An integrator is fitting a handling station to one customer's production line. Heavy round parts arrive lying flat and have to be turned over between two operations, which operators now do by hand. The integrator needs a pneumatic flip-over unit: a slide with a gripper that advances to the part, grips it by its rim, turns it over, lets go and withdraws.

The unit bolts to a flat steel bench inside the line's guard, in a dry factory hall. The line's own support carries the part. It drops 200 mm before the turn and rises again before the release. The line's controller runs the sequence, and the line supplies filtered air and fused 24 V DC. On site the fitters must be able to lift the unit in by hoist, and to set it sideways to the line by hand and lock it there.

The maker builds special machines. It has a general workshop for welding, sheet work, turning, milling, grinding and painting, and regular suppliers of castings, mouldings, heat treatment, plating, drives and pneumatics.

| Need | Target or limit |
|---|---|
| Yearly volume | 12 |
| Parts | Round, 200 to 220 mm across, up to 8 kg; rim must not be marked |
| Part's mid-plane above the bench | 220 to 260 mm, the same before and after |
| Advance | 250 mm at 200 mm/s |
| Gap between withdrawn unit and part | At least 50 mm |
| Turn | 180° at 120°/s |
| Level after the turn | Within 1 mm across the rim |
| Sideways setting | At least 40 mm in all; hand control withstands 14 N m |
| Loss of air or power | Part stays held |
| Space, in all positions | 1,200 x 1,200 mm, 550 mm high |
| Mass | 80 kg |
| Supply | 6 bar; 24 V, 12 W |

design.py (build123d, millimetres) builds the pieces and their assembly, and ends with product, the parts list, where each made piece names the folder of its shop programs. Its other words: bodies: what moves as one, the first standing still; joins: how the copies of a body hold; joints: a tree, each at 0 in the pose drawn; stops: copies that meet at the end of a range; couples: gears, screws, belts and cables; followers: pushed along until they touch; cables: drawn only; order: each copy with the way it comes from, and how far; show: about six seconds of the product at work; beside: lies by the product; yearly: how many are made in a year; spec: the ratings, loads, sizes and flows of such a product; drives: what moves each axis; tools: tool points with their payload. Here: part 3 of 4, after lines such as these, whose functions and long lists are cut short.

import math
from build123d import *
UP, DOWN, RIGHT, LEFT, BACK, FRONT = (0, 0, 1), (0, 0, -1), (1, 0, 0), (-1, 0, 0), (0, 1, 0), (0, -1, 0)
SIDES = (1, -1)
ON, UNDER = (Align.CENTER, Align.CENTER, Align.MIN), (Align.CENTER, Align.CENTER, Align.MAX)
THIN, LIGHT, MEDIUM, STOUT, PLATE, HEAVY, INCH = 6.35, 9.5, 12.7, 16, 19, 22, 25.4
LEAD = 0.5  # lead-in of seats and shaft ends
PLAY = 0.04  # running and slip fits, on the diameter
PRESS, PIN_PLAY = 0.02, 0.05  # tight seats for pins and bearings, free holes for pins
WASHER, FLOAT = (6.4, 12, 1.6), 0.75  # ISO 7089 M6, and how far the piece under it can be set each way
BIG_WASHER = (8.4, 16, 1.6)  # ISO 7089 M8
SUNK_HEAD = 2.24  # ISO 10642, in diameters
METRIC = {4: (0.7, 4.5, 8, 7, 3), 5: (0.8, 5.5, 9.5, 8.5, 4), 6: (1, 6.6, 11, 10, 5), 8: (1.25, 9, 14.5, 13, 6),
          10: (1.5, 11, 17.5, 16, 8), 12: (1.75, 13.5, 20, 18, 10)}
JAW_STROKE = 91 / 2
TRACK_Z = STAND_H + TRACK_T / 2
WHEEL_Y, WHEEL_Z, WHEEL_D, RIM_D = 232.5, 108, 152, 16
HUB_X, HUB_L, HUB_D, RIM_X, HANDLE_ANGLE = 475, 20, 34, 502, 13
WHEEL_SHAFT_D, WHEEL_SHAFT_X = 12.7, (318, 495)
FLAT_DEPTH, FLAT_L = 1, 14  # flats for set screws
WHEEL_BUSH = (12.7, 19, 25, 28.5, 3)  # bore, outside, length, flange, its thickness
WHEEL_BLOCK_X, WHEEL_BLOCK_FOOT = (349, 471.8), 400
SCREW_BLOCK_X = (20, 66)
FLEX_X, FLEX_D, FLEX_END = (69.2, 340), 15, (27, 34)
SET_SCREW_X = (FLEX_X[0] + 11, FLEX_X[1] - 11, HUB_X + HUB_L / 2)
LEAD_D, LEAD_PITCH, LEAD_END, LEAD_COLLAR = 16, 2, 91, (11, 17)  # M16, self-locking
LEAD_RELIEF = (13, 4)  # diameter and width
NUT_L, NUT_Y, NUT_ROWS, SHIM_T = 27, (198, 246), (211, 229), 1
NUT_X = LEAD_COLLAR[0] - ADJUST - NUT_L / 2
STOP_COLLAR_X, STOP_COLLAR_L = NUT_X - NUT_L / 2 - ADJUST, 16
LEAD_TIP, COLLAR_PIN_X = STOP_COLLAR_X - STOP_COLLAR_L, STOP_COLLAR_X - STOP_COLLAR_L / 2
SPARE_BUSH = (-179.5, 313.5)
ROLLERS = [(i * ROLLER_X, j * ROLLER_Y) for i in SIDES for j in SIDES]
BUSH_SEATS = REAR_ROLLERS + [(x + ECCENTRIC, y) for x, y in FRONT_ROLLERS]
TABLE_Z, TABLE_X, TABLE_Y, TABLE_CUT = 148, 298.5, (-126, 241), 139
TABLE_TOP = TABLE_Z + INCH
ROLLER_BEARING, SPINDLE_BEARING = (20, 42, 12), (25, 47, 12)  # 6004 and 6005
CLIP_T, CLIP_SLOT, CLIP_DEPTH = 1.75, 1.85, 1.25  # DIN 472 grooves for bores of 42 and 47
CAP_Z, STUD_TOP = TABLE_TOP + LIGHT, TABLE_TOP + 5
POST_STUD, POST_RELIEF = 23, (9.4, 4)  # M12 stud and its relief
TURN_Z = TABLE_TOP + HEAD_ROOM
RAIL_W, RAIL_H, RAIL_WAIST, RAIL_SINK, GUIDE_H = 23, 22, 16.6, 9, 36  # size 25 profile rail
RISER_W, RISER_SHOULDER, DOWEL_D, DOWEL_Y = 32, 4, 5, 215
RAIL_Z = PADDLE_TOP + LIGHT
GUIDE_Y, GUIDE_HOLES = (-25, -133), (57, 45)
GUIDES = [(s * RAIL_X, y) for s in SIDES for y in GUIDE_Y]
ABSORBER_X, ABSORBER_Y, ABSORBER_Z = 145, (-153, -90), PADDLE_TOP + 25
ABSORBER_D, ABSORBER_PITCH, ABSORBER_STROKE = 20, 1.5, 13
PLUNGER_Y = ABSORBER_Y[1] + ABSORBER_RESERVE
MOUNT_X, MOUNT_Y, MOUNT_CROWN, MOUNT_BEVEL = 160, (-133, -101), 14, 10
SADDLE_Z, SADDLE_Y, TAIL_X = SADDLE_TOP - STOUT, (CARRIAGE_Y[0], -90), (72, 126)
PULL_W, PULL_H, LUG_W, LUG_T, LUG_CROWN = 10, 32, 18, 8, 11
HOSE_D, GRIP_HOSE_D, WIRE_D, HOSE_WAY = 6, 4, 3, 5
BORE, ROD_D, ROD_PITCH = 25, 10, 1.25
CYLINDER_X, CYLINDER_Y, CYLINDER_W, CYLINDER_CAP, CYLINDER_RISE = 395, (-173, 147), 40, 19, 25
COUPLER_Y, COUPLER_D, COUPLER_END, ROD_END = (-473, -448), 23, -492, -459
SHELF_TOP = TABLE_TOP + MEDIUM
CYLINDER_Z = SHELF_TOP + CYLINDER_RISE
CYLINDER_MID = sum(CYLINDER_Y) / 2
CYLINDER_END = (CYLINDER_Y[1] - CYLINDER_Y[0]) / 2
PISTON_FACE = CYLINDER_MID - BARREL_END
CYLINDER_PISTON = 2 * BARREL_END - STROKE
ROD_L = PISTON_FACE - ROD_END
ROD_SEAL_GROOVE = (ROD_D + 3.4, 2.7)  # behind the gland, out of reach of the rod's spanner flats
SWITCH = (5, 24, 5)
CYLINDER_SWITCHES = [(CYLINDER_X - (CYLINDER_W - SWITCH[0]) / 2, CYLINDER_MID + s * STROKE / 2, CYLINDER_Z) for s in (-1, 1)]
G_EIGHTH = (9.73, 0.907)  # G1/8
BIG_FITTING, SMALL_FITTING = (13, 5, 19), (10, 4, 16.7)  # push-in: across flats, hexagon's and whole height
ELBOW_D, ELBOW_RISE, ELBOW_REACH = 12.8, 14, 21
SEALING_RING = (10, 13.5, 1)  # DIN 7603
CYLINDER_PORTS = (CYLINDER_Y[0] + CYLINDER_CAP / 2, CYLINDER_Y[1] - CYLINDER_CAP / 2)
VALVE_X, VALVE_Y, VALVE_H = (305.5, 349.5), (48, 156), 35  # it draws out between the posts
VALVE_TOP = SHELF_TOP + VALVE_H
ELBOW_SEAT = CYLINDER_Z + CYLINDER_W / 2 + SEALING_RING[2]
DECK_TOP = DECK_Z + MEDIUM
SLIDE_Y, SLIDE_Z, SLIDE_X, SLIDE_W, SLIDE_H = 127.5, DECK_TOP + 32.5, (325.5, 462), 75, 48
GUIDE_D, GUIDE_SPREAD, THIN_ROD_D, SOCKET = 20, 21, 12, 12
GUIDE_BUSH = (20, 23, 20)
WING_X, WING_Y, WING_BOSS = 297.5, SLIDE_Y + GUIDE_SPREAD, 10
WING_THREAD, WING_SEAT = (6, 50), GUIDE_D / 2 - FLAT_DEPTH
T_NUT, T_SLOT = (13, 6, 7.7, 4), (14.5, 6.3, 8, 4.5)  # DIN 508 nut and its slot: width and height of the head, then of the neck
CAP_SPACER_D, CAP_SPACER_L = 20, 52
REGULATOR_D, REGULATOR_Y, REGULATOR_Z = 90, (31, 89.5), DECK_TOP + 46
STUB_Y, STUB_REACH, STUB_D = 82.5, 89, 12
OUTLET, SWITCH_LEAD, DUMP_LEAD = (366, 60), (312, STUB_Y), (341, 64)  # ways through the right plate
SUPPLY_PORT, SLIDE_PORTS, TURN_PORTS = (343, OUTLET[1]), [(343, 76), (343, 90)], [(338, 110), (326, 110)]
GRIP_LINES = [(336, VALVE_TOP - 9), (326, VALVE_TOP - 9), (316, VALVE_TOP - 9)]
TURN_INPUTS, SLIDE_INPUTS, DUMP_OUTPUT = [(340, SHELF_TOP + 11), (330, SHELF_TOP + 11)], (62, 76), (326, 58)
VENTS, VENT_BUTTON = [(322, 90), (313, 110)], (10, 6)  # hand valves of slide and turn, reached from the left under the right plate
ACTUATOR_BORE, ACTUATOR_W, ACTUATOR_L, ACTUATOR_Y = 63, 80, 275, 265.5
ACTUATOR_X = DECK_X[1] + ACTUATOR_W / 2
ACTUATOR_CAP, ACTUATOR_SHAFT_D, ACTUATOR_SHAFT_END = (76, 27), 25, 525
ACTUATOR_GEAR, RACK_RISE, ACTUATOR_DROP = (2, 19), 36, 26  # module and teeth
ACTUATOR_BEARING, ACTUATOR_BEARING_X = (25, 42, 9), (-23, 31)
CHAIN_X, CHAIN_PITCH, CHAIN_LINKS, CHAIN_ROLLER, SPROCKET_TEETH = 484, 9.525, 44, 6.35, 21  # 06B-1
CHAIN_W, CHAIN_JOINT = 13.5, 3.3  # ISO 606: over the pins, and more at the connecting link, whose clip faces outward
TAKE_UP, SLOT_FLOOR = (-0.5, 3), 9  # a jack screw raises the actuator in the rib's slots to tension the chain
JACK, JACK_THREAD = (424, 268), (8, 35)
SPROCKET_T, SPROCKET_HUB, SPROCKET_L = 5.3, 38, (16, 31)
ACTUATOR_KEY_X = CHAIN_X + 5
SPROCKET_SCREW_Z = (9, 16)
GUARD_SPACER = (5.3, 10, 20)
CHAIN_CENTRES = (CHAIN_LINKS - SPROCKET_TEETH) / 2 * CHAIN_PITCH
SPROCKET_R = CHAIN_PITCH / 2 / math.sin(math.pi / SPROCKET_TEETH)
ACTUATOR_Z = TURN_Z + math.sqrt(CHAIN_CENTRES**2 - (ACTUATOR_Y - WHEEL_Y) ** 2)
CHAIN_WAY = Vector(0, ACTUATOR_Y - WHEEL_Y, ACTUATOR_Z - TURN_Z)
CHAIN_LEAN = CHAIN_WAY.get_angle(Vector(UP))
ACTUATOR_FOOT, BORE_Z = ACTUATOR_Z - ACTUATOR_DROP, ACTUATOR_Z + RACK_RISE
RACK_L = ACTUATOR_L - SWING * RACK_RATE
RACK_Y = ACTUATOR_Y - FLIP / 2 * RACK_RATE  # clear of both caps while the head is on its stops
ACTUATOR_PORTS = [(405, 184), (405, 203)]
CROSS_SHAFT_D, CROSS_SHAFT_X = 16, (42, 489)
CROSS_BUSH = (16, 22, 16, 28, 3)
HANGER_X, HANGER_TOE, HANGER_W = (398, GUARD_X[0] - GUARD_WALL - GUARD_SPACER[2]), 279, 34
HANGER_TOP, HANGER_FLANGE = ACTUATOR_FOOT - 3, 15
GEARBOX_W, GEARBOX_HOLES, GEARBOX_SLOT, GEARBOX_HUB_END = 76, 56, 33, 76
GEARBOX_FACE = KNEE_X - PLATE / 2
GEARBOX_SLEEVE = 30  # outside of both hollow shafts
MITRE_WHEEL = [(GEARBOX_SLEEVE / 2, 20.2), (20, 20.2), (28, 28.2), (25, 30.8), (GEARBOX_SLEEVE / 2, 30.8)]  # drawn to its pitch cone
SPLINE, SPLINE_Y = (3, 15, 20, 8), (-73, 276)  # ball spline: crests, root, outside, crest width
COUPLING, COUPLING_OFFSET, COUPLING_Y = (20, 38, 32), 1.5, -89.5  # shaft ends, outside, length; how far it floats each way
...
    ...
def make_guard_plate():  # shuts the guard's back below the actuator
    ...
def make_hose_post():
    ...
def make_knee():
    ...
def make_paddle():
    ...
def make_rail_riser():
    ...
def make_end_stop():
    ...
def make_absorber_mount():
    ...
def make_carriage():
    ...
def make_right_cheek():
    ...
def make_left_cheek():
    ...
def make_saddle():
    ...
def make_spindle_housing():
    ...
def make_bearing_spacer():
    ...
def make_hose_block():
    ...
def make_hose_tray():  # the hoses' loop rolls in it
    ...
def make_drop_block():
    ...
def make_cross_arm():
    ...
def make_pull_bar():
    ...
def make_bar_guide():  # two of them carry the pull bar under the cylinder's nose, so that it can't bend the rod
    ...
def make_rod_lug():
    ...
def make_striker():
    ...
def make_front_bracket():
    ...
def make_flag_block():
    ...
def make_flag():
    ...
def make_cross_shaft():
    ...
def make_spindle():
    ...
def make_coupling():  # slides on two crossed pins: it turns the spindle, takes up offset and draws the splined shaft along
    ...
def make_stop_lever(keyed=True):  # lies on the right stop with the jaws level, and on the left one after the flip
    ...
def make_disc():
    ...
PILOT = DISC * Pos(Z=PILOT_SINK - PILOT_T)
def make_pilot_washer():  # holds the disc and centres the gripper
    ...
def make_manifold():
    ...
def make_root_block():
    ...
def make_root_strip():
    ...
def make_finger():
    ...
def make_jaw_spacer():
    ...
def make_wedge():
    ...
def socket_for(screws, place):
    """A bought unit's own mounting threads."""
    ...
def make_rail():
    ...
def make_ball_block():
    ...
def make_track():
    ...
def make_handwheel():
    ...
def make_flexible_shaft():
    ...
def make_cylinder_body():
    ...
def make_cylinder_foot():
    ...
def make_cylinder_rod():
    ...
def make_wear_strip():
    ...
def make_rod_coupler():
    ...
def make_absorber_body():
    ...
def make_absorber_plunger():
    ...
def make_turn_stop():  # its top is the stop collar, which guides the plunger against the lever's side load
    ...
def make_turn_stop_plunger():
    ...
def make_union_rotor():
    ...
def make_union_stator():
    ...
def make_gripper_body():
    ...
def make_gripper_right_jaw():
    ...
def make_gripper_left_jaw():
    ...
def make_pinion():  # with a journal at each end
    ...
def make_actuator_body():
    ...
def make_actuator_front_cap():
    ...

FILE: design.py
def make_actuator_rear_cap():
    thick = ACTUATOR_CAP[1]
    with BuildPart() as cap:
        add(make_actuator_front_cap())
        boss(47, 4, Pos(Z=thick))  # the angle adjuster's seal washer, lock nut and screw, run right out
        extrude(hexagon(38, Plane((0, 0, thick + 4), x_dir=BACK)), 15)
        boss(25, 36, Pos(Z=thick))
        chamfer(cap.edges().group_by(Axis.Z)[-1], 2)
        extrude(hexagon(12, Plane.XY.offset(thick + 36)), -10, mode=Mode.SUBTRACT)
    return cap.part


def make_actuator_rack():  # with both pistons
    module, teeth = ACTUATOR_GEAR
    r, end, line, pitch = ACTUATOR_BORE / 2 - 0.1, RACK_L / 2, RACK_RISE - module * teeth / 2, math.pi * module
    piston = [(end, 0), (end, 20), (end - 2, 20), (end - 2, r), (end - 8, r), (end - 8, 29), (end - 12, 29), (end - 12, r), (end - 18, r), (end - 18, 0)]
    with BuildPart() as rack:
        block((-4, line + module), (-12, 12), (18 - end, end - 18))
        middles = [ACTUATOR_Y - RACK_Y + k * pitch for k in range(-13, 4)]
        extrude(rack_gaps(module, middles, Plane((line, 0, 0), x_dir=UP, z_dir=BACK)), 12, both=True, mode=Mode.SUBTRACT)
        for s in SIDES:
            revolve(outline([(radius, s * z) for z, radius in piston], Plane.XZ), Axis.Z)
    return rack.part


def make_actuator_shaft():
    start, end = ACTUATOR_BEARING_X[0], ACTUATOR_SHAFT_END - ACTUATOR_X
    with BuildPart() as shaft:
        extrude(gear_outline(*ACTUATOR_GEAR), 13, both=True)
        boss(ACTUATOR_SHAFT_D - PLAY, end - start, Pos(Z=start))
        chamfer(shaft.edges().group_by(Axis.Z)[-1], LEAD)
        keyseat(BIG_KEY, ACTUATOR_SHAFT_D, ACTUATOR_KEY_X - ACTUATOR_X)
        block((ACTUATOR_SHAFT_D / 2 - 0.7, ACTUATOR_SHAFT_D), (-0.5, 0.5), (ACTUATOR_KEY_X - ACTUATOR_X, end), Mode.SUBTRACT)  # index line
    return shaft.part


def sprocket(bore, length):  # ISO 606 teeth
    seat, tip, half = 0.505 * CHAIN_ROLLER, SPROCKET_R + 2, SPROCKET_T / 2
    span = math.radians(62)
    x, y = SPROCKET_R - seat * math.cos(span), seat * math.sin(span)
    with BuildPart() as wheel:
        revolve(outline([(bore / 2, -half), (tip - 5, -half), (tip, 1.2 - half), (tip, half - 1.2), (tip - 5, half), (SPROCKET_HUB / 2, half),
                         (SPROCKET_HUB / 2, length - half), (bore / 2, length - half)], Plane.XZ), Axis.Z)
        with BuildSketch(mode=Mode.PRIVATE) as gap:
            with BuildLine():
                ThreePointArc((x, y), (SPROCKET_R - seat, 0), (x, -y))
                Polyline((x, -y), (x + 5, -y - 3), (x + 5, y + 3), (x, y))
            make_face()
        with BuildSketch():
            with PolarLocations(0, SPROCKET_TEETH):
                add(gap.sketch)
        extrude(amount=half, both=True, mode=Mode.SUBTRACT)
    return wheel.part


def keyed_sprocket(bore, key, length, screw_z, first_gap):
    with BuildPart() as wheel:
        add(sprocket(bore, length), rotation=(0, 0, first_gap))
        block((0, keyway_top(key, bore)), (-key[0] / 2, key[0] / 2), (-length, length), Mode.SUBTRACT)
        drill(5, SPROCKET_HUB / 2, at((0, SPROCKET_HUB / 2, screw_z), BACK))
    return wheel.part


def make_drive_sprocket():
    return keyed_sprocket(ACTUATOR_SHAFT_D, BIG_KEY, SPROCKET_L[0], SPROCKET_SCREW_Z[0], 90 - 180 / SPROCKET_TEETH - CHAIN_LEAN)


def make_shaft_sprocket():
    return keyed_sprocket(CROSS_SHAFT_D, SMALL_KEY, SPROCKET_L[1], SPROCKET_SCREW_Z[1], CHAIN_LEAN - 90)


def chain_pins():
    """The pins, clockwise from the top of the sprocket at the origin."""
    run, wrap, step = CHAIN_CENTRES / CHAIN_PITCH, SPROCKET_TEETH / 2, 360 / SPROCKET_TEETH
    half = [Vector(k * CHAIN_PITCH, SPROCKET_R) if k < run else Vector(CHAIN_CENTRES, 0) + Vector(0, SPROCKET_R).rotate(Axis.Z, (run - k) * step)
            for k in range(round(run + wrap))]
    return half + [Vector(CHAIN_CENTRES, 0) - pin for pin in half]


def make_chain():
    pins = chain_pins()
    links = [Location((p + q) / 2, math.degrees(math.atan2(q.Y - p.Y, q.X - p.X))) for p, q in zip(pins, pins[1:] + pins[:1])]
    with BuildPart() as chain:
        for row, inside, thick in ((links[::2], 2.9, 1.3), (links[1::2], 4.3, 1.1)):
            for s in SIDES:
                with BuildSketch(Plane.XY.offset(s * inside)):
                    with Locations(*row):
                        SlotCenterToCenter(CHAIN_PITCH, 8.2)
                extrude(amount=s * thick)
        with Locations(*pins):
            Cylinder(CHAIN_ROLLER / 2, 5.8)
            Cylinder(1.6, CHAIN_W)
        boss(3.2, CHAIN_W / 2 + CHAIN_JOINT, *map(Pos, pins[5:7]))  # the connecting link and its clip
        with BuildSketch(Plane.XY.offset(CHAIN_W / 2 + 0.5)):
            with Locations(links[5]):
                SlotCenterToCenter(CHAIN_PITCH, 7)
        extrude(amount=0.6)
    return chain.part


def make_gearbox_case():
    half = GEARBOX_W / 2
    with BuildPart() as case:
        block((-half, GEARBOX_FACE), (-half, half), (-half, half))
        chamfer(case.edges().filter_by(Axis.X), 3)
        drill(60, 62, at((31, 0, 0), RIGHT))  # the wheels' room
        drill(60, 31, at((0, -31, 0), FRONT))
        drill(GEARBOX_SLEEVE + PLAY, GEARBOX_W, at((0, half, 0), BACK))
        drill(GEARBOX_SLEEVE + PLAY, GEARBOX_FACE, at((GEARBOX_FACE, 0, 0), RIGHT))
        socket_for(GEARBOX_SCREWS, GEARBOX)
    return case.part


def spline_outline(play):
    ribs, root, outside, width = SPLINE
    with BuildSketch() as sketch:
        with PolarLocations(outside / 4, ribs):
            Rectangle(outside / 2 + 1, width + play)
        Circle((outside + play) / 2, mode=Mode.INTERSECT)
        Circle((root + play) / 2)
    return sketch.sketch


def make_gearbox_input():
    r = GEARBOX_SLEEVE / 2
    with BuildPart() as hub:
        revolve(outline([(0, MITRE_WHEEL[0][1]), *MITRE_WHEEL[1:], (r, GEARBOX_HUB_END), (0, GEARBOX_HUB_END)], Plane.XZ), Axis.Z)
        drill(CROSS_SHAFT_D, GEARBOX_HUB_END - CROSS_SHAFT_X[0], Pos(Z=GEARBOX_HUB_END), lead=LEAD)
        block((0, keyway_top(SMALL_KEY, CROSS_SHAFT_D)), (-SMALL_KEY[0] / 2, SMALL_KEY[0] / 2), (CROSS_SHAFT_X[0], GEARBOX_HUB_END), Mode.SUBTRACT)
        drill(5, r, at((0, -r, GEARBOX_HUB_END - 7), FRONT))
    return hub.part


def make_gearbox_output():
    r, half = GEARBOX_SLEEVE / 2, GEARBOX_W / 2
    with BuildPart() as sleeve:
        revolve(outline([(0, -half), (r, -half), *MITRE_WHEEL, (r, half), (0, half)], Plane.XZ), Axis.Z)
        extrude(spline_outline(0.06), half, both=True, mode=Mode.SUBTRACT)
    return sleeve.part


def make_splined_shaft():  # ordered with a plain, cross-reamed end
    start, end = SPLINE_Y
    plain = COUPLING_Y + COUPLING[2] + LEAD - start
    with BuildPart() as shaft:
        extrude(Pos(Z=plain) * spline_outline(0), end - start - plain)
        boss(COUPLING[0] - PLAY, plain, Pos())
        drill(COUPLING_PIN[0] - PRESS, SPLINE[2], at((0, SPLINE[2] / 2, COUPLING_PINS[1][0] - start), BACK))
    return shaft.part


def make_regulator():
    r, length, stub, floor = REGULATOR_D / 2, REGULATOR_Y[1] - REGULATOR_Y[0], STUB_Y - REGULATOR_Y[0], DECK_TOP - REGULATOR_Z
    with BuildPart() as regulator:
        revolve(outline([(0, 0), (r - 4, 0), (r - 4, 3), (r, 4), (r, 8), (r - 1, 8), (r - 1, 10), (r, 10), (r, 15), (r - 5, 15), (r - 5, 18), (r - 1, 18),
                         (r - 1, length), (0, length)]), Axis.Y)
        block((-36, 20), (20, length - 4), (floor, -20))  # mounting pad with the outlet
        for s in SIDES:
            block((s * 30, s * 52), (21, length), (-14, 14))
            boss(20, 59, at((0, 33, 0), (s, 0, 0)))
            extrude(hexagon(8, Plane((s * 59, 33, 0), z_dir=(s, 0, 0))), -5, mode=Mode.SUBTRACT)
            boss(STUB_D, STUB_REACH, at((0, stub, 0), (s, 0, 0)))  # air inlet on the right, pressure switch on the left
            extrude(hexagon(14, Plane((s * 52, stub, 0), x_dir=BACK, z_dir=(s, 0, 0))), 10)
            boss(STUB_D + 1.5, 4, at((s * STUB_REACH, stub, 0), (-s, 0, 0)))  # end collars
            block((s * 45, s * 47), (20, length), (-15, 15))  # the side covers' flanges
            boss(24, 2, at((s * 52, 33, 0), (s, 0, 0)))  # washers under the plugs
        for y, start in ((stub, 26), (35, 31)):  # webs of the inlet's boss
            extrude(outline([(start, 0), (52, 0), (52, 16), (start, math.sqrt(r**2 - start**2))], Plane.XZ.offset(-y)), 1.5, both=True)
        boss(7, r + 1, Pos(1, stub))  # gauge port's plug
        drill(8.2, 18, at((STUB_REACH, stub, 0), RIGHT))
        drill(HOSE_D + 0.2, 14, REGULATOR.inverse() * at((*OUTLET, DECK_TOP), DOWN))
        socket_for(REGULATOR_SCREWS, REGULATOR)
    return regulator.part


def make_valve_terminal():
    wide, long, local = VALVE_X[1] - VALVE_X[0], VALVE_Y[1] - VALVE_Y[0], VALVES.inverse()
    with BuildPart() as terminal:
        block((0, wide), (0, long), (0, 16))  # sub-base
        for y in ((0, 20), (21, 48), (49, 76), (77, long)):  # supply and bus module; slide, turn and grip valves
            block((0, wide), y, (16, VALVE_H))
        boss(12, 14, at((wide / 2, 0, 25), FRONT))  # M12 plug for the line's controller
        drill(9, 9, at((wide / 2, -14, 25), FRONT))
        boss(*VENT_BUTTON, *[local * Pos(x, y, VALVE_TOP) for x, y in VENTS])
        drill(HOSE_D + 0.2, 10, *[local * Pos(x, y, VALVE_TOP) for x, y in (SUPPLY_PORT, SWITCH_LEAD, DUMP_OUTPUT, *SLIDE_PORTS, *TURN_PORTS)], lead=1)
        drill(GRIP_HOSE_D + 0.2, 10, *[local * at((x, VALVE_Y[1], z), BACK) for x, z in GRIP_LINES + TURN_INPUTS], lead=1)
        drill(HOSE_D, 2, *[local * at((VALVE_X[1], y, CYLINDER_Z), RIGHT) for y in SLIDE_INPUTS])
        socket_for(VALVE_SCREWS, VALVES)
    return terminal.part


def make_end_switch():
    with BuildPart() as switch:
        Box(*SWITCH)
        chamfer(switch.edges().filter_by(Axis.Y), LEAD)
    return switch.part


def make_jaw_sensor():
    with BuildPart() as sensor:
        Box(*SENSOR, align=(Align.MIN, Align.CENTER, Align.CENTER))
        chamfer(sensor.edges().filter_by(Axis.X), LEAD)
    return sensor.part


def push_in_fitting(sizes, d, stud, tube):
    flats, nut_height, height = sizes
    with BuildPart() as fitting:
        extrude(hexagon(flats, Plane.XY), nut_height)
        boss(tube + 5.8, height - 2.5, Pos())
        boss(tube + 4, height, Pos())
        boss(d, stud, Pos(Z=-stud))
        drill(tube + 0.2, height - 2, Pos(Z=height))
        Hole((tube - 1.5) / 2)
    return fitting.part


def make_actuator_fitting():
    return push_in_fitting(BIG_FITTING, G_EIGHTH[0], 6, HOSE_D)


def make_gripper_fitting():
    with BuildPart() as fitting:
        add(push_in_fitting(SMALL_FITTING, 5, 4, GRIP_HOSE_D))
        with BuildSketch():  # the sealing ring's groove
            Circle(4.4)
            Circle(FITTING_RING[0] / 2, mode=Mode.SUBTRACT)
        extrude(amount=PORT_SEAT, mode=Mode.SUBTRACT)
    return fitting.part


def make_elbow():
    with BuildPart() as elbow:
        extrude(hexagon(BIG_FITTING[0], Plane.XY), BIG_FITTING[1])
        boss(G_EIGHTH[0], 6, Pos(Z=-6))
        boss(ELBOW_D, ELBOW_RISE + ELBOW_D / 2, Pos())
        boss(ELBOW_D - 1, ELBOW_REACH, at((0, 0, ELBOW_RISE), BACK))
        drill(HOSE_D + 0.2, ELBOW_REACH, at((0, ELBOW_REACH, ELBOW_RISE), BACK))
        drill(4.2, ELBOW_RISE + 6, at((0, 0, -6), DOWN))
    return elbow.part


# Standard parts

def screw(size, length, sunk):
    head, key = METRIC[size][3:]
    r, rim = size / 2, SUNK_HEAD * size / 2
    top = [(r, r - rim), (rim, 0), (0, 0)] if sunk else [(r, 0), (head / 2, 0), (head / 2, 0.9 * size), (head / 2 - 0.1 * size, size), (0, size)]
    with BuildPart() as part:
        revolve(outline([(0, -length), (r - 0.6, -length), (r, 0.6 - length), *top], Plane.XZ), Axis.Z)
        extrude(hexagon(key - 1 if sunk else key, Plane.XY.offset(top[-1][1])), -r, mode=Mode.SUBTRACT)
    return part.part


def placed_screws(size, length, sunk=False):
    part = screw(size, length, sunk)
    return [mouth * Pos(Z=s.grip) * part for s in Screws.sets if (s.size, s.length, s.sunk) == (size, length, sunk) for mouth in s.mouths]


def set_screw(size, length):
    with BuildPart() as part:
        Cylinder(size / 2, length, align=UNDER)
        chamfer(part.edges().group_by(Axis.Z)[0], 0.6)
        extrude(hexagon(size / 2, Plane.XY), -0.4 * length, mode=Mode.SUBTRACT)
    return part.part


def nut(size, flats, height):
    with BuildPart() as part:
        extrude(hexagon(flats, Plane.XY), height)
        Hole(size / 2)
    return part.part


def dowel(d, length):
    with BuildPart() as pin:
        revolve(outline(rod_section(d, length), Plane.XZ), Axis.Z)
    return pin.part


def make_spring_pin():
    with BuildPart() as pin:
        revolve(outline(tube_section(CROSS_PIN_D - 2.4, CROSS_PIN_D, 24), Plane.XZ), Axis.Z)
        block((-0.35, 0.35), (-CROSS_PIN_D, 0), (0, 24), Mode.SUBTRACT)
    return pin.part


def parallel_key(key):
    with BuildPart() as part:
        extrude(key_outline(key, Plane.XY), key[1])
        chamfer(part.edges().filter_by(Plane.XY), 0.3)
    return part.part


def make_coupling_pin():
    r, lead, length = COUPLING_PIN[0] / 2, 1.6, COUPLING_PIN[1]
    with BuildPart() as pin:
        revolve(outline([(0, 0), (r - lead * math.tan(math.radians(15)), 0), (r, lead), (r, length, 0.64), (0, length)], Plane.XZ), Axis.Z)
    return pin.part


def make_t_nut():
    wide, high, tongue, rise = T_NUT
    with BuildPart() as part:
        Box(wide, wide, high, align=UNDER)
        Box(wide, tongue, rise, align=ON)
        Hole(WING_THREAD[0] / 2)
    return part.part


def make_grease_nipple():
    with BuildPart() as nipple:
        revolve(outline([(0, -5.5), (2.4, -5.5), (3, -4.9), (3, 3), (2.45, 4.4), (2.45, 5.8), (3.25, 6.8), (3.25, 7.9), (1.6, 10.5), (0, 10.5)], Plane.XZ), Axis.Z)
        extrude(hexagon(7, Plane.XY), 3)
        drill(2.5, 8.5, Pos(Z=3))
    return nipple.part


def make_wing_screw():
    size, length = WING_THREAD
    with BuildPart() as part:
        boss(WING_BOSS, 13, Pos())
        extrude(outline(both_sides([(3, 7.5), (13.5, 11, 2), (13.5, 19, 3), (7, 19, 2), (2, 12)]), Plane.XZ), 2, both=True)
        Cylinder(size / 2, length, align=UNDER)
        chamfer(part.edges().group_by(Axis.Z)[0], 0.6)
    return part.part


def make_throttle_screw():
    (head, high), (size, length), seat, depth = NEEDLE_HEAD, NEEDLE_THREAD, NEEDLE_SEAT[0] / 2, NEEDLE_SHUT - NEEDLE_SEAT[1]
    r, root, taper = head / 2 - 0.05, head / 2 - PORT_SEAT, 0.25
    with BuildPart() as part:
        revolve(outline([(0, -depth - 2.5), (seat - 2.5 * taper, -depth - 2.5), (seat + taper, 1 - depth), (seat + taper, -length), (size / 2, -length),
                         (size / 2, 0), (r, 0), (r, 1), (root, 1), (root, high - 1), (r, high - 1), (r, high), (0, high)], Plane.XZ), Axis.Z)
        extrude(hexagon(3, Plane.XY.offset(high)), -2.5, mode=Mode.SUBTRACT)
    return part.part


def flanged_bush(bore, d, length, flange, thick):
    with BuildPart() as bush:
        boss(d, length, Pos(Z=thick - length))
        boss(flange, thick, Pos())
        chamfer(bush.edges().group_by(Axis.Z)[0], LEAD)
        Hole(bore / 2)
    return bush.part


def ring(bore, d, width):
    with BuildPart() as part:
        revolve(outline(tube_section(bore, d, width), Plane.XZ), Axis.Z)
    return part.part


def washer(bore, d, thick):
    with BuildPart() as part:
        boss(d, thick, Pos())
        Hole(bore / 2)
    return part.part


def inner_ring(bore, d, width):
    with BuildPart() as part:
        boss(bore + 0.32 * (d - bore), width, Pos())
        drill(bore, width, Pos(Z=width), at((0, 0, 0), DOWN), lead=LEAD)
    return part.part


def outer_ring(bore, d, width):
    return ring(bore + 0.32 * (d - bore) + 0.5, d, width)


def o_ring(bore, cord):
    with BuildPart() as seal:
        Torus((bore + cord) / 2, cord / 2)
    return seal.part


def bore_circlip(bore):
    r = bore / 2 + CLIP_DEPTH
    with BuildPart() as clip:
        with BuildSketch():
            Circle(r)
            with Locations((0, -0.8)):
                Circle(r - 3.3, mode=Mode.SUBTRACT)
            with Locations((6, 4.2 - r), (-6, 4.2 - r)):
                Circle(2.5)
                Circle(1.25, mode=Mode.SUBTRACT)
            Rectangle(7.1, 2 * r, align=(Align.CENTER, Align.MAX), mode=Mode.SUBTRACT)
        extrude(amount=CLIP_T)
    return clip.part


def make_shaft_circlip():
    r = SHAFT_CLIP[0] / 2
    with BuildPart() as clip:
        with BuildSketch():
            with Locations((0, 0.6)):
                Circle(r + 2.4)
            with Locations((4.1, -r - 1.7), (-4.1, -r - 1.7)):
                Circle(2.1)
                Circle(1, mode=Mode.SUBTRACT)
            Circle(r, mode=Mode.SUBTRACT)
            Rectangle(4.2, 2 * r, align=(Align.CENTER, Align.MAX), mode=Mode.SUBTRACT)
        extrude(amount=SHAFT_CLIP[2])
    return clip.part


# Places along the shafts; most pieces' x points up

def on_wheel_axis(x, way=RIGHT):
    return at((x, WHEEL_Y, WHEEL_Z), way, UP)


def on_cross_shaft(x, way=RIGHT):
    return at((x, WHEEL_Y, TURN_Z), way, UP)


def on_actuator_shaft(x):
    return at((x, ACTUATOR_Y, ACTUATOR_Z), RIGHT, UP)


def on_actuator_bore(y):
    return at((ACTUATOR_X, y, BORE_Z), BACK, UP)


def on_cylinder_rod(y):
    return at((CYLINDER_X, y, CYLINDER_Z), FRONT, UP)


def on_turn_axis(y, way=BACK):
    return at((0, y, TURN_Z), way, UP)


def on_absorber(y, way=FRONT):
    return at((ABSORBER_X, y, ABSORBER_Z), way, RIGHT)


def on_rollers(*heights):
    return [Pos(x, y, z) for x, y in ROLLERS for z in heights]


def on_pistons(x):
    return [jaw * at((x, 0, 0), RIGHT, BACK) for jaw in JAWS]


def in_keyseat(key, d):
    return at((d / 2 - key[3], 0, 0), RIGHT, UP)


def each(part, places):
    return [place * part for place in places]


if __name__ == "__main__":
    assembly = Compound(children=[
        Pos() * make_cross_member(),  # Cross member-1
        *each(make_side_plate(), SIDE_PLATES),  # Side plate
        *each(make_side_bar(), SIDE_BARS),  # Side bar

        *each(make_track_stand(), STANDS),  # Track stand
        *each(make_track(), [Pos(Z=TRACK_Z) * Rot(Z=a) for a in (0, 180)]),  # Track
        WHEEL_BLOCK * make_wheel_block(),  # Wheel block-1
        SCREW_BLOCK * make_screw_block(),  # Screw block-1
        *each(flanged_bush(*WHEEL_BUSH), map(on_wheel_axis, WHEEL_BLOCK_X + SCREW_BLOCK_X, (LEFT, RIGHT) * 2)),  # Flanged bush
        at((*SPARE_BUSH, WHEEL_BUSH[4]), DOWN) * flanged_bush(*WHEEL_BUSH),  # Flanged bush-5
        on_wheel_axis(HUB_X) * make_handwheel(),  # Handwheel-1
        on_wheel_axis(WHEEL_SHAFT_X[0]) * make_wheel_shaft(),  # Wheel shaft-1
        on_wheel_axis(FLEX_X[0]) * make_flexible_shaft(),  # Flexible shaft-1
        on_wheel_axis(0) * make_lead_screw(),  # Lead screw-1
        *each(set_screw(6, 8), [Pos(x, WHEEL_Y, WHEEL_Z + WHEEL_SHAFT_D / 2 - FLAT_DEPTH + 8) for x in SET_SCREW_X]),  # Set screw M6
        NUT * make_lead_nut(),  # Lead nut-1
        Pos(NUT_X, 0, TABLE_Z - SHIM_T) * make_nut_shim(),  # Nut shim-1
        on_wheel_axis(LEAD_TIP) * make_stop_collar(),  # Stop collar-1
        PEDESTAL * make_slide_pedestal(),  # Slide pedestal-1
        END_BLOCK * make_slide_end_block(),  # Slide end block-1
        END_BLOCK * at((-SOCKET, -GUIDE_SPREAD, 0), RIGHT) * make_slide_rod(),  # Slide rod-1
        END_BLOCK * at((-SOCKET, GUIDE_SPREAD, 0), RIGHT, UP) * make_clamp_rod(),  # Clamp rod-1
        END_BLOCK * at((-SOCKET, 0, 0), RIGHT) * make_slide_tie_rod(),  # Slide tie rod-1
        CLAMP * Pos(Z=SLIDE_Z + WING_SEAT) * Rot(Z=-45) * make_wing_screw(),  # Wing screw-1
        CLAMP * Pos(Z=DECK_TOP) * make_clamp_shoe(),  # Clamp shoe-1
        CLAMP * Pos(Z=DECK_TOP - T_SLOT[3]) * make_t_nut(),  # T nut-1
        SLIDE_BODY * make_slide_body(),  # Slide body-1
        NIPPLE * make_grease_nipple(),  # Grease nipple-1
        *each(ring(*GUIDE_BUSH), [at((x, SLIDE_Y + s * GUIDE_SPREAD, SLIDE_Z), way) for x, way in zip(SLIDE_X, (RIGHT, LEFT)) for s in SIDES]),  # Guide bush

        TABLE * make_roller_plate(),  # Roller plate-1
        *each(make_roller(), on_rollers(TRACK_Z)),  # Roller
        *each(inner_ring(*ROLLER_BEARING), on_rollers(TRACK_Z - ROLLER_BEARING[2], TRACK_Z)),  # Roller bearing inner
        *each(outer_ring(*ROLLER_BEARING), on_rollers(TRACK_Z - ROLLER_BEARING[2], TRACK_Z)),  # Roller bearing outer
        *each(bore_circlip(ROLLER_BEARING[1]), on_rollers(TRACK_Z + ROLLER_BEARING[2])),  # Circlip 42
        *each(make_roller_stud(), on_rollers(TRACK_Z - ROLLER_BEARING[2])),  # Roller stud
        *each(make_roller_spacer(), on_rollers(TRACK_Z + ROLLER_BEARING[2])),  # Roller spacer
        *each(make_roller_bush(), [Pos(x, y, TABLE_TOP) for x, y in BUSH_SEATS[:2]]),  # Roller bush
        *each(make_eccentric_bush(), [Pos(x, y, TABLE_TOP) for x, y in BUSH_SEATS[2:]]),  # Eccentric bush
        *each(make_roller_cap(), on_rollers(DECK_TOP + CAP_SPACER_L)[:1] + on_rollers(CAP_Z)[1:]),  # Roller cap
        Pos(*ROLLERS[0], CAP_Z) * make_roller_post(),  # Roller post-1
        Pos(*ROLLERS[0], DECK_TOP) * make_cap_spacer(),  # Cap spacer-1
        SHELF * make_cylinder_shelf(),  # Cylinder shelf-1
        *each(make_post(), [Pos(x, y, SHELF_TOP) for x, y in POSTS]),  # Post
        DECK * make_right_plate(),  # Right plate-1
        RIB * make_rib(),  # Rib-1
        REGULATOR * make_regulator(),  # Regulator-1
        VALVES * make_valve_terminal(),  # Valve terminal-1
        *each(make_knee(), KNEES),  # Knee
        HOSE_POST * make_hose_post(),  # Hose post-1
        PADDLE * make_paddle(),  # Paddle-1
        *each(make_rail_riser(), RISERS),  # Rail riser
        *each(dowel(DOWEL_D, 20), [place * Pos(Z=-10) for place in (*DOWELS, DISC_DOWEL, *[jaw * ROOT * pin for jaw in JAWS for pin in ROOT_DOWELS],
                                                                    *TRACK_DOWELS, *DROP_DOWELS)]),  # Dowel
        *each(make_rail(), [riser * Pos(Z=LIGHT) for riser in RISERS]),  # Rail
        STOP * make_end_stop(),  # End stop-1
        MOUNT * make_absorber_mount(),  # Absorber mount-1
        on_absorber(ABSORBER_Y[1]) * make_absorber_body(),  # Absorber body-1
        on_absorber(PLUNGER_Y, BACK) * make_absorber_plunger(),  # Absorber plunger-1
        on_absorber(MOUNT_Y[0]) * nut(ABSORBER_D, 24, 3),  # Absorber nut-1

        CYLINDER * make_cylinder_body(),  # Cylinder body-1
        *each(make_cylinder_foot(), [CYLINDER * Rot(Z=a) * Pos(Y=CYLINDER_END) for a in (0, 180)]),  # Cylinder foot
        on_cylinder_rod(PISTON_FACE) * make_cylinder_rod(),  # Cylinder rod-1
        on_cylinder_rod(PISTON_FACE + CYLINDER_PISTON / 2) * o_ring(20, 3),  # Cylinder piston seal-1
        on_cylinder_rod(PISTON_FACE + 10) * make_wear_strip(),  # Cylinder wear strip-1
        on_cylinder_rod(CYLINDER_Y[0] + ROD_SEAL_GROOVE[1] / 2) * o_ring(ROD_D, 2),  # Cylinder rod seal-1
        *each(make_end_switch(), map(Pos, CYLINDER_SWITCHES)),  # Cylinder switch
        *each(make_elbow(), [Pos(CYLINDER_X, y, ELBOW_SEAT) * Rot(Z=a) for y, a in zip(CYLINDER_PORTS, (0, 180))]),  # Elbow
        on_cylinder_rod(COUPLER_Y[1]) * make_rod_coupler(),  # Rod coupler-1
        *each(nut(ROD_D, 16, 5), [on_cylinder_rod(y) * Rot(Z=30) for y in (COUPLER_Y[1] + 5, COUPLER_Y[0] - LUG_T)]),  # Rod nut

        *each(make_ball_block(), [Pos(x, y, RAIL_Z) for x, y in GUIDES]),  # Ball block
        CARRIAGE * make_carriage(),  # Carriage-1
        CHEEKS[0] * make_right_cheek(),  # Right cheek-1
        CHEEKS[1] * make_left_cheek(),  # Left cheek-1
        SADDLE * make_saddle(),  # Saddle-1
        HOSE_BLOCK * make_hose_block(),  # Hose block-1
        HOSE_TRAY * make_hose_tray(),  # Hose tray-1
        DROP * make_drop_block(),  # Drop block-1
        ARM * make_cross_arm(),  # Cross arm-1
        PULL_BAR * make_pull_bar(),  # Pull bar-1
        PULL_BAR * make_rod_lug(),  # Rod lug-1
        *each(make_bar_guide(), BAR_GUIDES),  # Bar guide
        STRIKER * make_striker(),  # Striker-1
        BRACKET * make_front_bracket(),  # Front bracket-1
        FLAG_BLOCK * make_flag_block(),  # Flag block-1
        FLAG * make_flag(),  # Flag-1

        ACTUATOR * make_actuator_body(),  # Actuator body-1
        ACTUATOR_CAPS[1] * make_actuator_front_cap(),  # Actuator front cap-1
        ACTUATOR_CAPS[0] * make_actuator_rear_cap(),  # Actuator rear cap-1
        on_actuator_bore(RACK_Y) * Rot(Z=180) * make_actuator_rack(),  # Actuator rack-1
        *each(o_ring(58, 3), [on_actuator_bore(RACK_Y + s * (RACK_L / 2 - 10)) for s in SIDES]),  # Actuator seal
        on_actuator_shaft(ACTUATOR_X) * make_actuator_shaft(),  # Actuator shaft-1
        *each(ring(*ACTUATOR_BEARING), [on_actuator_shaft(ACTUATOR_X + x) for x in ACTUATOR_BEARING_X]),  # Actuator bearing
        *each(washer(*BIG_WASHER), [mouth * Pos(Z=SLOT_FLOOR) for mouth in ACTUATOR_SCREWS.mouths]),  # Slot washer
        *each(make_actuator_fitting(), [at((x, y, ACTUATOR_FOOT - SEALING_RING[2]), DOWN) for x, y in ACTUATOR_PORTS]),  # Actuator fitting
        *each(washer(*SEALING_RING), [at((CYLINDER_X, y, ELBOW_SEAT), DOWN) for y in CYLINDER_PORTS]
              + [at((x, y, ACTUATOR_FOOT), DOWN) for x, y in ACTUATOR_PORTS]),  # Sealing ring
        on_actuator_shaft(CHAIN_X) * make_drive_sprocket(),  # Drive sprocket-1
        on_cross_shaft(CHAIN_X, LEFT) * make_shaft_sprocket(),  # Shaft sprocket-1
        at((CHAIN_X, WHEEL_Y, TURN_Z), RIGHT, CHAIN_WAY) * make_chain(),  # Chain-1
        GUARD * make_chain_guard(),  # Chain guard-1
        GUARD_PLATE * make_guard_plate(),  # Guard plate-1
        *each(washer(*GUARD_SPACER), GUARD_SCREWS.mouths),  # Guard spacer
        HANGER * make_shaft_hanger(),  # Shaft hanger-1
        at((*JACK, ACTUATOR_FOOT - JACK_THREAD[1]), DOWN) * screw(*JACK_THREAD, False),  # Jack screw-1
        at((*JACK, HANGER_TOP - HANGER_FLANGE), DOWN) * nut(JACK_THREAD[0], 13, 6.8),  # Jack nut-1
        *each(flanged_bush(*CROSS_BUSH), map(on_cross_shaft, HANGER_X, (LEFT, RIGHT))),  # Hanger bush
        on_cross_shaft(CROSS_SHAFT_X[0]) * make_cross_shaft(),  # Cross shaft-1
        *each(parallel_key(SMALL_KEY), [on_cross_shaft(x) * in_keyseat(SMALL_KEY, CROSS_SHAFT_D) for x in CROSS_KEYS]),  # Key 5
        *each(parallel_key(BIG_KEY), [on_actuator_shaft(ACTUATOR_KEY_X) * in_keyseat(BIG_KEY, ACTUATOR_SHAFT_D),
                                      *[on_turn_axis(y) * in_keyseat(BIG_KEY, SPINDLE_D) for y in SPINDLE_KEYS]]),  # Key 8
        *each(set_screw(5, 6), [on_actuator_shaft(CHAIN_X) * at((0, (ACTUATOR_SHAFT_D - PLAY) / 2 + 6, SPROCKET_SCREW_Z[0]), BACK),
                                on_cross_shaft(CHAIN_X, LEFT) * at((0, (CROSS_SHAFT_D - PLAY) / 2 + 6, SPROCKET_SCREW_Z[1]), BACK),
                                on_cross_shaft(GEARBOX_HUB_END - 7) * at((0, (PLAY - CROSS_SHAFT_D) / 2 - 6, 0), FRONT),
                                UNION * at((0, ROTOR_SCREW_Y, (PLAY - DISC_HUB_D) / 2 - 6), DOWN), GRIPPER * SENSOR_CLAMP * Pos(Z=-1)]),  # Set screw M5
        GEARBOX * make_gearbox_case(),  # Gearbox case-1
        on_cross_shaft(0) * make_gearbox_input(),  # Gearbox input-1
        on_turn_axis(WHEEL_Y, FRONT) * make_gearbox_output(),  # Gearbox output-1
        on_turn_axis(SPLINE_Y[0]) * make_splined_shaft(),  # Splined shaft-1
        on_turn_axis(COUPLING_Y) * make_coupling(),  # Coupling-1
        *each(make_coupling_pin(), [at((0, y, TURN_Z), way) * Pos(Z=-COUPLING_PIN[1] / 2) for y, way in COUPLING_PINS]),  # Coupling pin
        Pos(COLLAR_PIN_X, WHEEL_Y, WHEEL_Z - 12) * make_spring_pin(),  # Spring pin-1

        HOUSING * make_spindle_housing(),  # Spindle housing-1
        *each(inner_ring(*SPINDLE_BEARING), map(on_turn_axis, BEARING_Y)),  # Spindle bearing inner
        *each(outer_ring(*SPINDLE_BEARING), map(on_turn_axis, BEARING_Y)),  # Spindle bearing outer
        on_turn_axis(BEARING_Y[0] + SPINDLE_BEARING[2]) * make_bearing_spacer(),  # Bearing spacer-1
        on_turn_axis(BEARING_Y[0] - CLIP_T) * bore_circlip(SPINDLE_BEARING[1]),  # Circlip 47-1
        on_turn_axis(BEARING_Y[1] + SPINDLE_BEARING[2]) * make_shaft_circlip(),  # Shaft circlip-1
        on_turn_axis(SPINDLE_Y[0]) * make_spindle(),  # Spindle-1
        DISC * make_disc(),  # Disc-1
        PILOT * make_pilot_washer(),  # Pilot washer-1
        on_turn_axis(DISC_HUB_END) * make_stop_lever(),  # Stop lever-1
        *each(make_turn_stop(), DAMPERS),  # Turn stop
        *each(make_turn_stop_plunger(), [DAMPERS[0], DAMPERS[1] * Pos(Z=DAMPER_STROKE)]),  # Turn stop plunger
        *each(make_end_switch(), [Pos(point) * Rot(X=90) for point in STOP_SWITCHES]),  # Turn stop switch
        *each(nut(DAMPER_D, 17, 5), [at((s * DAMPER_X, DAMPER_Y, SADDLE_Z), DOWN) for s in SIDES]),  # Turn stop nut
        UNION * make_union_rotor(),  # Union rotor-1
        UNION * make_union_stator(),  # Union stator-1

        GRIPPER * make_gripper_body(),  # Gripper body-1
        MANIFOLD * make_manifold(),  # Manifold-1
        NEEDLE * make_throttle_screw(),  # Throttle screw-1
        NEEDLE * Pos(Z=NEEDLE_HEAD[1] / 2) * o_ring(*NEEDLE_RING),  # Throttle seal-1
        *each(make_gripper_fitting(), FITTINGS),  # Gripper fitting
        *each(o_ring(*FITTING_RING), [place * Pos(Z=PORT_SEAT / 2) for place in FITTINGS]),  # Fitting seal
        *each(o_ring(*PORT_RING), [MANIFOLD * Pos(*port, PORT_SEAT / 2) for port in GRIP_PORTS]),  # Port seal
        GRIPPER * Pos(Y=SENSOR_Y) * make_jaw_sensor(),  # Jaw sensor-1
        JAWS[0] * make_gripper_right_jaw(),  # Gripper right jaw-1
        JAWS[1] * make_gripper_left_jaw(),  # Gripper left jaw-1
        *each(o_ring(*ROD_RING), on_pistons(GLAND_X + GLAND_T / 2)),  # Rod seal
        *each(o_ring(*PISTON_RING), on_pistons(JAW_STROKE + PISTON_BOSS + PISTON_T / 2)),  # Piston seal
        GRIPPER * Pos(Z=-GUIDE_RISE) * Rot(Z=90) * make_pinion(),  # Pinion-1
        *each(make_root_block(), [jaw * ROOT for jaw in JAWS]),  # Root block
        *each(make_root_strip(), [jaw * STRIP for jaw in JAWS]),  # Root strip
        *each(make_finger(), [jaw * FINGER for jaw in JAWS]),  # Finger
        *each(make_jaw_spacer(), [jaw * pad for jaw in JAWS for pad in PADS]),  # Jaw spacer
        *each(make_wedge(), [jaw * pad for jaw in JAWS for pad in PADS]),  # Wedge

        *each(washer(*WASHER), [mouth * Pos(Z=s.grip - WASHER[2]) for s in Screws.sets if s.floats for mouth in s.mouths]),  # Washer
        *placed_screws(5, 12),  # Screw M5x12
        *placed_screws(5, 16),  # Screw M5x16
        *placed_screws(5, 45),  # Screw M5x45
        *placed_screws(6, 16),  # Screw M6x16
        *placed_screws(6, 25),  # Screw M6x25
        *placed_screws(6, 30),  # Screw M6x30
        *placed_screws(6, 35),  # Screw M6x35
        *placed_screws(6, 50),  # Screw M6x50
        *placed_screws(6, 60),  # Screw M6x60
        *placed_screws(8, 20),  # Screw M8x20
        *placed_screws(8, 25),  # Screw M8x25
        *placed_screws(8, 30),  # Screw M8x30
        *placed_screws(10, 30),  # Screw M10x30
        *placed_screws(12, 30),  # Screw M12x30
        *placed_screws(12, 90),  # Screw M12x90
        *placed_screws(4, 16, sunk=True),  # Countersunk screw M4x16
        *placed_screws(4, 40, sunk=True),  # Countersunk screw M4x40
        *placed_screws(6, 16, sunk=True),  # Countersunk screw M6x16
        *placed_screws(6, 25, sunk=True),  # Countersunk screw M6x25
        *placed_screws(8, 25, sunk=True),  # Countersunk screw M8x25
    ])


# Pieces

ALUMINIUM, MILD_STEEL, STEEL = "aluminium 6061-T6", "mild steel S235", "steel C45"
TOUGH_STEEL, SHAFTING = "alloy steel 42CrMo4", "hardened shaft steel"
GREY, ORANGE, YELLOW, LEMON, MINT, GREEN, PINK, MAGENTA, ICE, BLUE, RED, CYAN, AQUA, STONE, WHITE = (
    f"{colour} anodised" for colour in ("#b5b5b8", "#ffd08c", "#ffff88", "#ffff05", "#d4ffc9", "#8fff88", "#ffd4ff", "#ff8fff",
                                        "#dfe7f8", "#8f8fff", "#ff8f88", "#05ffff", "#c0f0f0", "#d4d4c9", "#ffffff"))
BRIGHT, GROUND = "#d4d4c9 steel", "#d3d9e8 steel"

GUIDE_UNIT = "profile rail and carriage 25, flanged, 520 long, 26.5 kN"
CYLINDER_UNIT = "air cylinder 25 x 250 on feet, cushioned, with two 24 V magnetic switches, 295 N at 6 bar"
ACTUATOR_UNIT = "rack and pinion air rotary actuator, bore 63, 225 degrees, cushioned, 35 N m at 6 bar"
GEARBOX_UNIT = "bevel gearbox 1:1, 50 N m, hollow shafts, with a ball spline 20 of 74 N m through its output"
ABSORBER_UNIT = "hydraulic shock absorber M20 x 1.5, stroke 13, spring return"
TURN_STOP_UNIT = "hydraulic shock absorber M14 x 1.5, stroke 11, 16 J, spring return, guided plunger for side loads to 12.5 degrees, with stop collar and 24 V end switch"
UNION_UNIT = "through-bore rotary union, bore 40: two air channels with 4 mm push-in ports, 10 bar, and a four-pole slip ring with M8 sockets"
GRIPPER_UNIT = "wide parallel air gripper, bore 40, travel 91, rack and pinion, pilot checks in both ports, with 24 V position sensor, 686 N at 6 bar"


def made(material, finish, *names, **more):
    return {name: {"folder": name.lower().replace(" ", "_"), "material": material, "finish": finish, **more} for name in names}


def bought(name, material, finish, grams, *threads, **more):
    return {"bought": name, "material": material, "finish": finish, "grams": grams, "threads": list(threads), **more}


def listed_thread(d, pitch, mouth, length, male=False):
    return {"male": male, "d": d, "pitch": pitch, "from": tuple(mouth.position), "to": tuple((mouth * Pos(Z=-length)).position)}


def sockets(place, *sets):
    return [listed_thread(s.size, METRIC[s.size][0], place.inverse() * mouth, thread_depth(s)) for s in sets for mouth in s.mouths]


def radial_thread(size, outside, bore, z, way):
    return listed_thread(size, METRIC[size][0], at(Vector(way) * outside / 2 + Vector(0, 0, z), way), (outside - bore) / 2)


PIECES = {
    **made(MILD_STEEL, "#ffffc9 paint", "Cross member"),
    **made(ALUMINIUM, GREY, "Track stand", "Roller plate", "Roller spacer", "Cylinder shelf", "Post", "Drop block", "Cross arm", "Hose tray"),
    **made(ALUMINIUM, "#5e5854 anodised", "Chain guard", "Guard plate"),
    **made(ALUMINIUM, MINT, "Side plate"),
    **made(ALUMINIUM, PINK, "Side bar"),
    **made(ALUMINIUM, BLUE, "Wheel block", "Screw block", "Shaft hanger", "End stop", "Root block"),
    **made(ALUMINIUM, ICE, "Slide pedestal", "Slide end block", "Slide body", "Right plate", "Rib"),
    **made(ALUMINIUM, ORANGE, "Roller cap", "Cap spacer", "Knee", "Paddle"),
    **made(ALUMINIUM, YELLOW, "Carriage", "Right cheek", "Left cheek", "Jaw spacer"),
    **made(ALUMINIUM, YELLOW, "Saddle", threads=[listed_thread(DAMPER_D, DAMPER_PITCH, Pos(s * DAMPER_X, DAMPER_Y, STOUT), STOUT) for s in SIDES]),
    **made(ALUMINIUM, LEMON, "Front bracket", "Spindle housing"),
    **made(ALUMINIUM, RED, "Roller bush", "Eccentric bush", "Finger"),
    **made(ALUMINIUM, WHITE, "Rail riser"),
    **made(ALUMINIUM, AQUA, "Absorber mount", threads=[listed_thread(ABSORBER_D, ABSORBER_PITCH, at((0, 0, 0), BACK), MOUNT_Y[1] - MOUNT_Y[0])]),
    **made(ALUMINIUM, GREEN, "Flag block"),
    **made(ALUMINIUM, CYAN, "Flag"),
    **made(ALUMINIUM, STONE, "Manifold"),
    **made(ALUMINIUM, MAGENTA, "Root strip"),
    **made(ALUMINIUM, "aluminium", "Bearing spacer"),
    **made(SHAFTING, GROUND, "Slide rod", "Slide tie rod"),
    **made(TOUGH_STEEL, GROUND, "Wheel shaft", "Clamp rod", "Cross shaft"),
    **made(STEEL, "blackened steel", "Roller", "Stop collar", "Clamp shoe", "Stop lever"),
    **made(MILD_STEEL, "blackened steel", "Nut shim"),
    **made(STEEL, "zinc steel", "Spindle", "Pilot washer", "Pull bar", "Rod lug"),
    **made(STEEL, "#8fff88 paint", "Striker"),
    **made(STEEL, "#d5ffff paint", "Disc"),
    **made(STEEL, "blackened steel", "Roller stud", threads=[listed_thread(12, 1.75, Pos(Z=STUD_TOP - TRACK_Z + ROLLER_BEARING[2]), thread_depth(ROLLER_SCREWS))]),
    **made(STEEL, "zinc steel", "Roller post", threads=[listed_thread(12, 1.75, Pos(Z=-POST_RELIEF[1]), POST_STUD - POST_RELIEF[1], male=True)]),
    **made(STEEL, "blackened steel", "Lead screw",
           threads=[listed_thread(LEAD_D, LEAD_PITCH, at((0, 0, STOP_COLLAR_X), DOWN), LEAD_COLLAR[0] - LEAD_RELIEF[1] - STOP_COLLAR_X, male=True)]),
    **made("phosphor bronze", "bronze", "Lead nut", threads=[listed_thread(LEAD_D, LEAD_PITCH, at((NUT_L / 2, 0, 0), RIGHT), NUT_L)]),
    **made("phosphor bronze", "bronze", "Bar guide"),
    **made("acetal (POM)", "#8fff88 plastic", "Wedge"),
    **made("acetal (POM)", "#b5b5b8 plastic", "Hose post", "Hose block"),
    **made("phosphor bronze", "bronze", "Coupling"),

    "Rail": bought(GUIDE_UNIT, "bearing steel", BRIGHT, 1670),
    "Ball block": bought(GUIDE_UNIT, "bearing steel", BRIGHT, 590,
                         *[listed_thread(8, 1.25, Pos(i * GUIDE_HOLES[0] / 2, j * GUIDE_HOLES[1] / 2, GUIDE_H), 14) for i in SIDES for j in SIDES]),
    "Track": bought("single-edge V guide track 30 x 12, 90 degrees, hardened and ground, 590 long", "bearing steel", "ground steel", 1480),
    "Handwheel": bought("dished three-spoke handwheel 152 with handle, bore 12.7", "cast iron", "#5e5854 paint", 950,
                        radial_thread(6, HUB_D, WHEEL_SHAFT_D, HUB_L / 2, RIGHT)),
    "Flexible shaft": bought("wound wire flexible shaft 15 x 270 with 12.7 couplings", "steel", "steel", 420,
                             *[radial_thread(6, FLEX_END[0], WHEEL_SHAFT_D, x - FLEX_X[0], RIGHT) for x in SET_SCREW_X[:2]]),
    "Cylinder body": bought(CYLINDER_UNIT, "aluminium", STONE, 470,
                            *[listed_thread(*G_EIGHTH, Pos(0, y - CYLINDER_MID, CYLINDER_W / 2), 8) for y in CYLINDER_PORTS]),
    "Cylinder foot": bought(CYLINDER_UNIT, "steel", "#f8f8f0 paint", 60),
    "Cylinder rod": bought(CYLINDER_UNIT, "chromed steel C45", "#b5aaa5 steel", 230, listed_thread(ROD_D, ROD_PITCH, Pos(Z=ROD_L), 22, male=True)),
    "Cylinder piston seal": bought(CYLINDER_UNIT, "rubber NBR", "black rubber", 1),
    "Cylinder rod seal": bought(CYLINDER_UNIT, "rubber NBR", "black rubber", 0.2),
    "Cylinder wear strip": bought(CYLINDER_UNIT, "PTFE", "brown plastic", 1.5),
    "Cylinder switch": bought(CYLINDER_UNIT, "PA6", "black plastic", 2),
    "Rod coupler": bought("aligning rod coupler M10 x 1.25", "steel", BRIGHT, 80, listed_thread(ROD_D, ROD_PITCH, at((0, 0, 0), DOWN), 14),
                          listed_thread(ROD_D, ROD_PITCH, Pos(Z=COUPLER_Y[1] - COUPLER_END), COUPLER_Y[0] - COUPLER_END, male=True)),
    "Absorber body": bought(ABSORBER_UNIT, "steel", "nickel", 120, listed_thread(ABSORBER_D, ABSORBER_PITCH, at((0, 0, 0), DOWN), 56, male=True)),
    "Absorber plunger": bought(ABSORBER_UNIT, "steel", "nickel", 55),
    "Absorber nut": bought("lock nut for a shock absorber M20 x 1.5", "steel", "nickel", 5, listed_thread(ABSORBER_D, ABSORBER_PITCH, Pos(Z=3), 3)),
    "Turn stop": bought(TURN_STOP_UNIT, "steel", "blackened steel", 52,
                        listed_thread(DAMPER_D, DAMPER_PITCH, at((0, 0, -DAMPER_L), DOWN), DAMPER_L - SWITCH[1] - 2, male=True)),
    "Turn stop plunger": bought(TURN_STOP_UNIT, "steel", "nickel", 10),
    "Turn stop switch": bought(TURN_STOP_UNIT, "PA6", "black plastic", 2),
    "Turn stop nut": bought("lock nut for a shock absorber M14 x 1.5", "steel", "nickel", 4, listed_thread(DAMPER_D, DAMPER_PITCH, Pos(Z=5), 5)),
    "Union rotor": bought(UNION_UNIT, "aluminium", STONE, 190,
                          listed_thread(5, METRIC[5][0], at((0, ROTOR_SCREW_Y, -UNION_D / 2), DOWN), (UNION_D - DISC_HUB_D) / 2)),
    "Union stator": bought(UNION_UNIT, "aluminium", STONE, 150),
    "Gripper body": bought(GRIPPER_UNIT, "aluminium", ICE, 2050, *sockets(GRIPPER, DISC_SCREWS, MANIFOLD_SCREWS), listed_thread(5, METRIC[5][0], SENSOR_CLAMP, 7)),
    **{f"Gripper {side} jaw": bought(GRIPPER_UNIT, "steel", GROUND, 1500, *sockets(GRIPPER, ROOT_SCREWS[0])) for side in ("right", "left")},
    "Pinion": bought(GRIPPER_UNIT, "hardened steel", "steel", 70),
    "Piston seal": bought(GRIPPER_UNIT, "rubber NBR", "black rubber", 1),
    "Rod seal": bought(GRIPPER_UNIT, "rubber NBR", "black rubber", 0.2),
    "Jaw sensor": bought(GRIPPER_UNIT, "PA6", "black plastic", 5),
    "Actuator body": bought(ACTUATOR_UNIT, "aluminium", "#9f9591 anodised", 3300, *sockets(ACTUATOR, ACTUATOR_SCREWS, *ACTUATOR_CAP_SCREWS),
                            *[listed_thread(*G_EIGHTH, ACTUATOR.inverse() * at((x, y, ACTUATOR_FOOT), DOWN), 8) for x, y in ACTUATOR_PORTS]),
    "Actuator front cap": bought(ACTUATOR_UNIT, "aluminium", STONE, 400),
    "Actuator rear cap": bought(ACTUATOR_UNIT, "aluminium", STONE, 600),
    "Actuator rack": bought(ACTUATOR_UNIT, "steel", "steel", 930),
    "Actuator shaft": bought(ACTUATOR_UNIT, "steel", BRIGHT, 560),
    "Actuator bearing": bought(ACTUATOR_UNIT, "bearing steel", "steel", 42),
    "Actuator seal": bought(ACTUATOR_UNIT, "rubber NBR", "black rubber", 2),
    "Drive sprocket": bought("sprocket 06B-1, 21 teeth, bore 25, keyway 8", STEEL, "steel", 155,
                             radial_thread(5, SPROCKET_HUB, ACTUATOR_SHAFT_D, SPROCKET_SCREW_Z[0], BACK)),
    "Shaft sprocket": bought("sprocket 06B-1, 21 teeth, bore 16, keyway 5", STEEL, "steel", 295,
                             radial_thread(5, SPROCKET_HUB, CROSS_SHAFT_D, SPROCKET_SCREW_Z[1], BACK)),
    "Chain": bought("roller chain 06B-1, simplex, 44 pitches", "steel", "grey steel", 172),
    "Gearbox case": bought(GEARBOX_UNIT, "aluminium", "#9f9591 paint", 750, *sockets(GEARBOX, GEARBOX_SCREWS)),
    "Gearbox input": bought(GEARBOX_UNIT, "steel", "steel", 350, radial_thread(5, GEARBOX_SLEEVE, CROSS_SHAFT_D, GEARBOX_HUB_END - 7, FRONT)),
    "Gearbox output": bought(GEARBOX_UNIT, "steel", "steel", 370),
    "Splined shaft": bought(GEARBOX_UNIT, "steel", "steel", 690),
    "Regulator": bought("air pressure regulator with soft-start dump valve, 8 mm inlet and 24 V pressure switch, 10 bar", "aluminium", "#62625c paint", 850,
                        *sockets(REGULATOR, REGULATOR_SCREWS)),
    "Valve terminal": bought("valve terminal 24 V 9 W: two 5/3 valves with double pilot checks, one detented 5/2, throttles, "
                             "two hand valves behind the checks, each venting both sides of its drive at once, eight inputs, one output, M12 plug",
                             "aluminium", "dark grey paint", 420, *sockets(VALVES, VALVE_SCREWS)),
    "Elbow": bought("push-in elbow G1/8, 6 mm tube, 10 bar", "brass", "nickel", 13, listed_thread(*G_EIGHTH, Pos(), 6, male=True)),
    "Actuator fitting": bought("push-in fitting G1/8, 6 mm tube, 10 bar", "brass", "nickel", 14, listed_thread(*G_EIGHTH, Pos(), 6, male=True)),
    "Gripper fitting": bought("push-in fitting M5, 4 mm tube, 10 bar", "brass", "nickel", 8, listed_thread(5, 0.8, Pos(), 4, male=True)),
    "Throttle screw": bought("throttle needle M5 with O-ring groove, for a seat of 2.5", "brass", "blackened steel", 3,
                             listed_thread(NEEDLE_THREAD[0], METRIC[5][0], Pos(), NEEDLE_THREAD[1], male=True)),
    "Grease nipple": bought("grease nipple M6, DIN 71412 A, straight", "zinc steel", "zinc steel", 3.1, listed_thread(6, 1, Pos(), 5.5, male=True)),
    "T nut": bought("T-slot nut DIN 508 M6 x 8", "steel", "blackened steel", 9, listed_thread(WING_THREAD[0], 1, Pos(Z=T_NUT[3]), T_NUT[1] + T_NUT[3])),
    "Sealing ring": bought("flat sealing ring DIN 7603 10 x 13.5 x 1, copper, for M10", "copper, annealed", "copper", 0.55),
    "Wing screw": bought("wing screw M6 x 50 with plastic wings", "steel", "#ff8f88 plastic", 15, listed_thread(WING_THREAD[0], 1, Pos(), WING_THREAD[1], male=True)),
    "Guard spacer": bought("aluminium round spacer M5 x 20, plain, outside 10", "aluminium", "aluminium", 3),
    "Flanged bush": bought("flanged sintered bush 12.7 x 19 x 25, flange 28.5 x 3", "sintered bronze", "#8b4609 bronze", 34),
    "Hanger bush": bought("flanged sintered bush 16 x 22 x 16, flange 28 x 3", "sintered bronze", "bronze", 24),
    "Guide bush": bought("wrapped composite bush 20 x 23 x 20", "steel with bronze and PTFE lining", "bronze", 15),
    "Circlip 42": bought("bore circlip DIN 472 42 x 1.75, groove 44.5 x 1.85", "spring steel", "blackened steel", 5.4, flexible=True),
    "Circlip 47": bought("bore circlip DIN 472 47 x 1.75, groove 49.5 x 1.85", "spring steel", "blackened steel", 6.5, flexible=True),
    "Shaft circlip": bought("shaft circlip DIN 471 25 x 1.2, groove 23.9 x 1.3", "spring steel", "blackened steel", 1.8, flexible=True),
    "Key 5": bought("parallel key DIN6885 A 5 x 5 x 25, steel C45", STEEL, "steel", 4.7),
    "Key 8": bought("parallel key DIN6885 A 8 x 7 x 20, steel C45", STEEL, "steel", 8),
    "Spring pin": bought("slotted spring pin ISO 8752 6 x 24, heavy duty, 26.04 kN", "spring steel", "blackened steel", 3.2),
    "Roller bearing inner": {"bought": "BEARING 6004"},
    "Roller bearing outer": {"bought": "BEARING 6004"},
    "Spindle bearing inner": {"bought": "BEARING 6005"},
    "Spindle bearing outer": {"bought": "BEARING 6005"},
    "Rod nut": {"bought": "ISO4035 M10x1.25"},
    "Dowel": {"bought": "ISO2338 5x20"},
    "Coupling pin": bought("hardened dowel pin 8 m6 x 40, steel, ISO 8734", "hardened steel, 60 HRC", "ground steel", 15.78),
    "Jack screw": {"bought": "ISO4762 M8x35", "finish": "zinc steel"},
    "Jack nut": {"bought": "ISO4032 M8"},
    "Slot washer": {"bought": "ISO7089 M8"},
    "Washer": {"bought": "ISO7089 M6"},
    "Set screw M5": {"bought": "ISO4026 M5x6"},
    "Set screw M6": {"bought": "ISO4026 M6x8"},
    **{name: {"bought": f"ORING {bore}x{cord}"}
       for name, (bore, cord) in (("Port seal", PORT_RING), ("Fitting seal", FITTING_RING), ("Throttle seal", NEEDLE_RING))},
    **{s.name: {"bought": f"{'ISO10642' if s.sunk else 'ISO4762'} M{s.size}x{s.length}", "finish": "zinc steel"} for s in Screws.sets},
}


# Links and joints

def many(name, *numbers):
    return [f"{name}-{n}" for n in numbers]
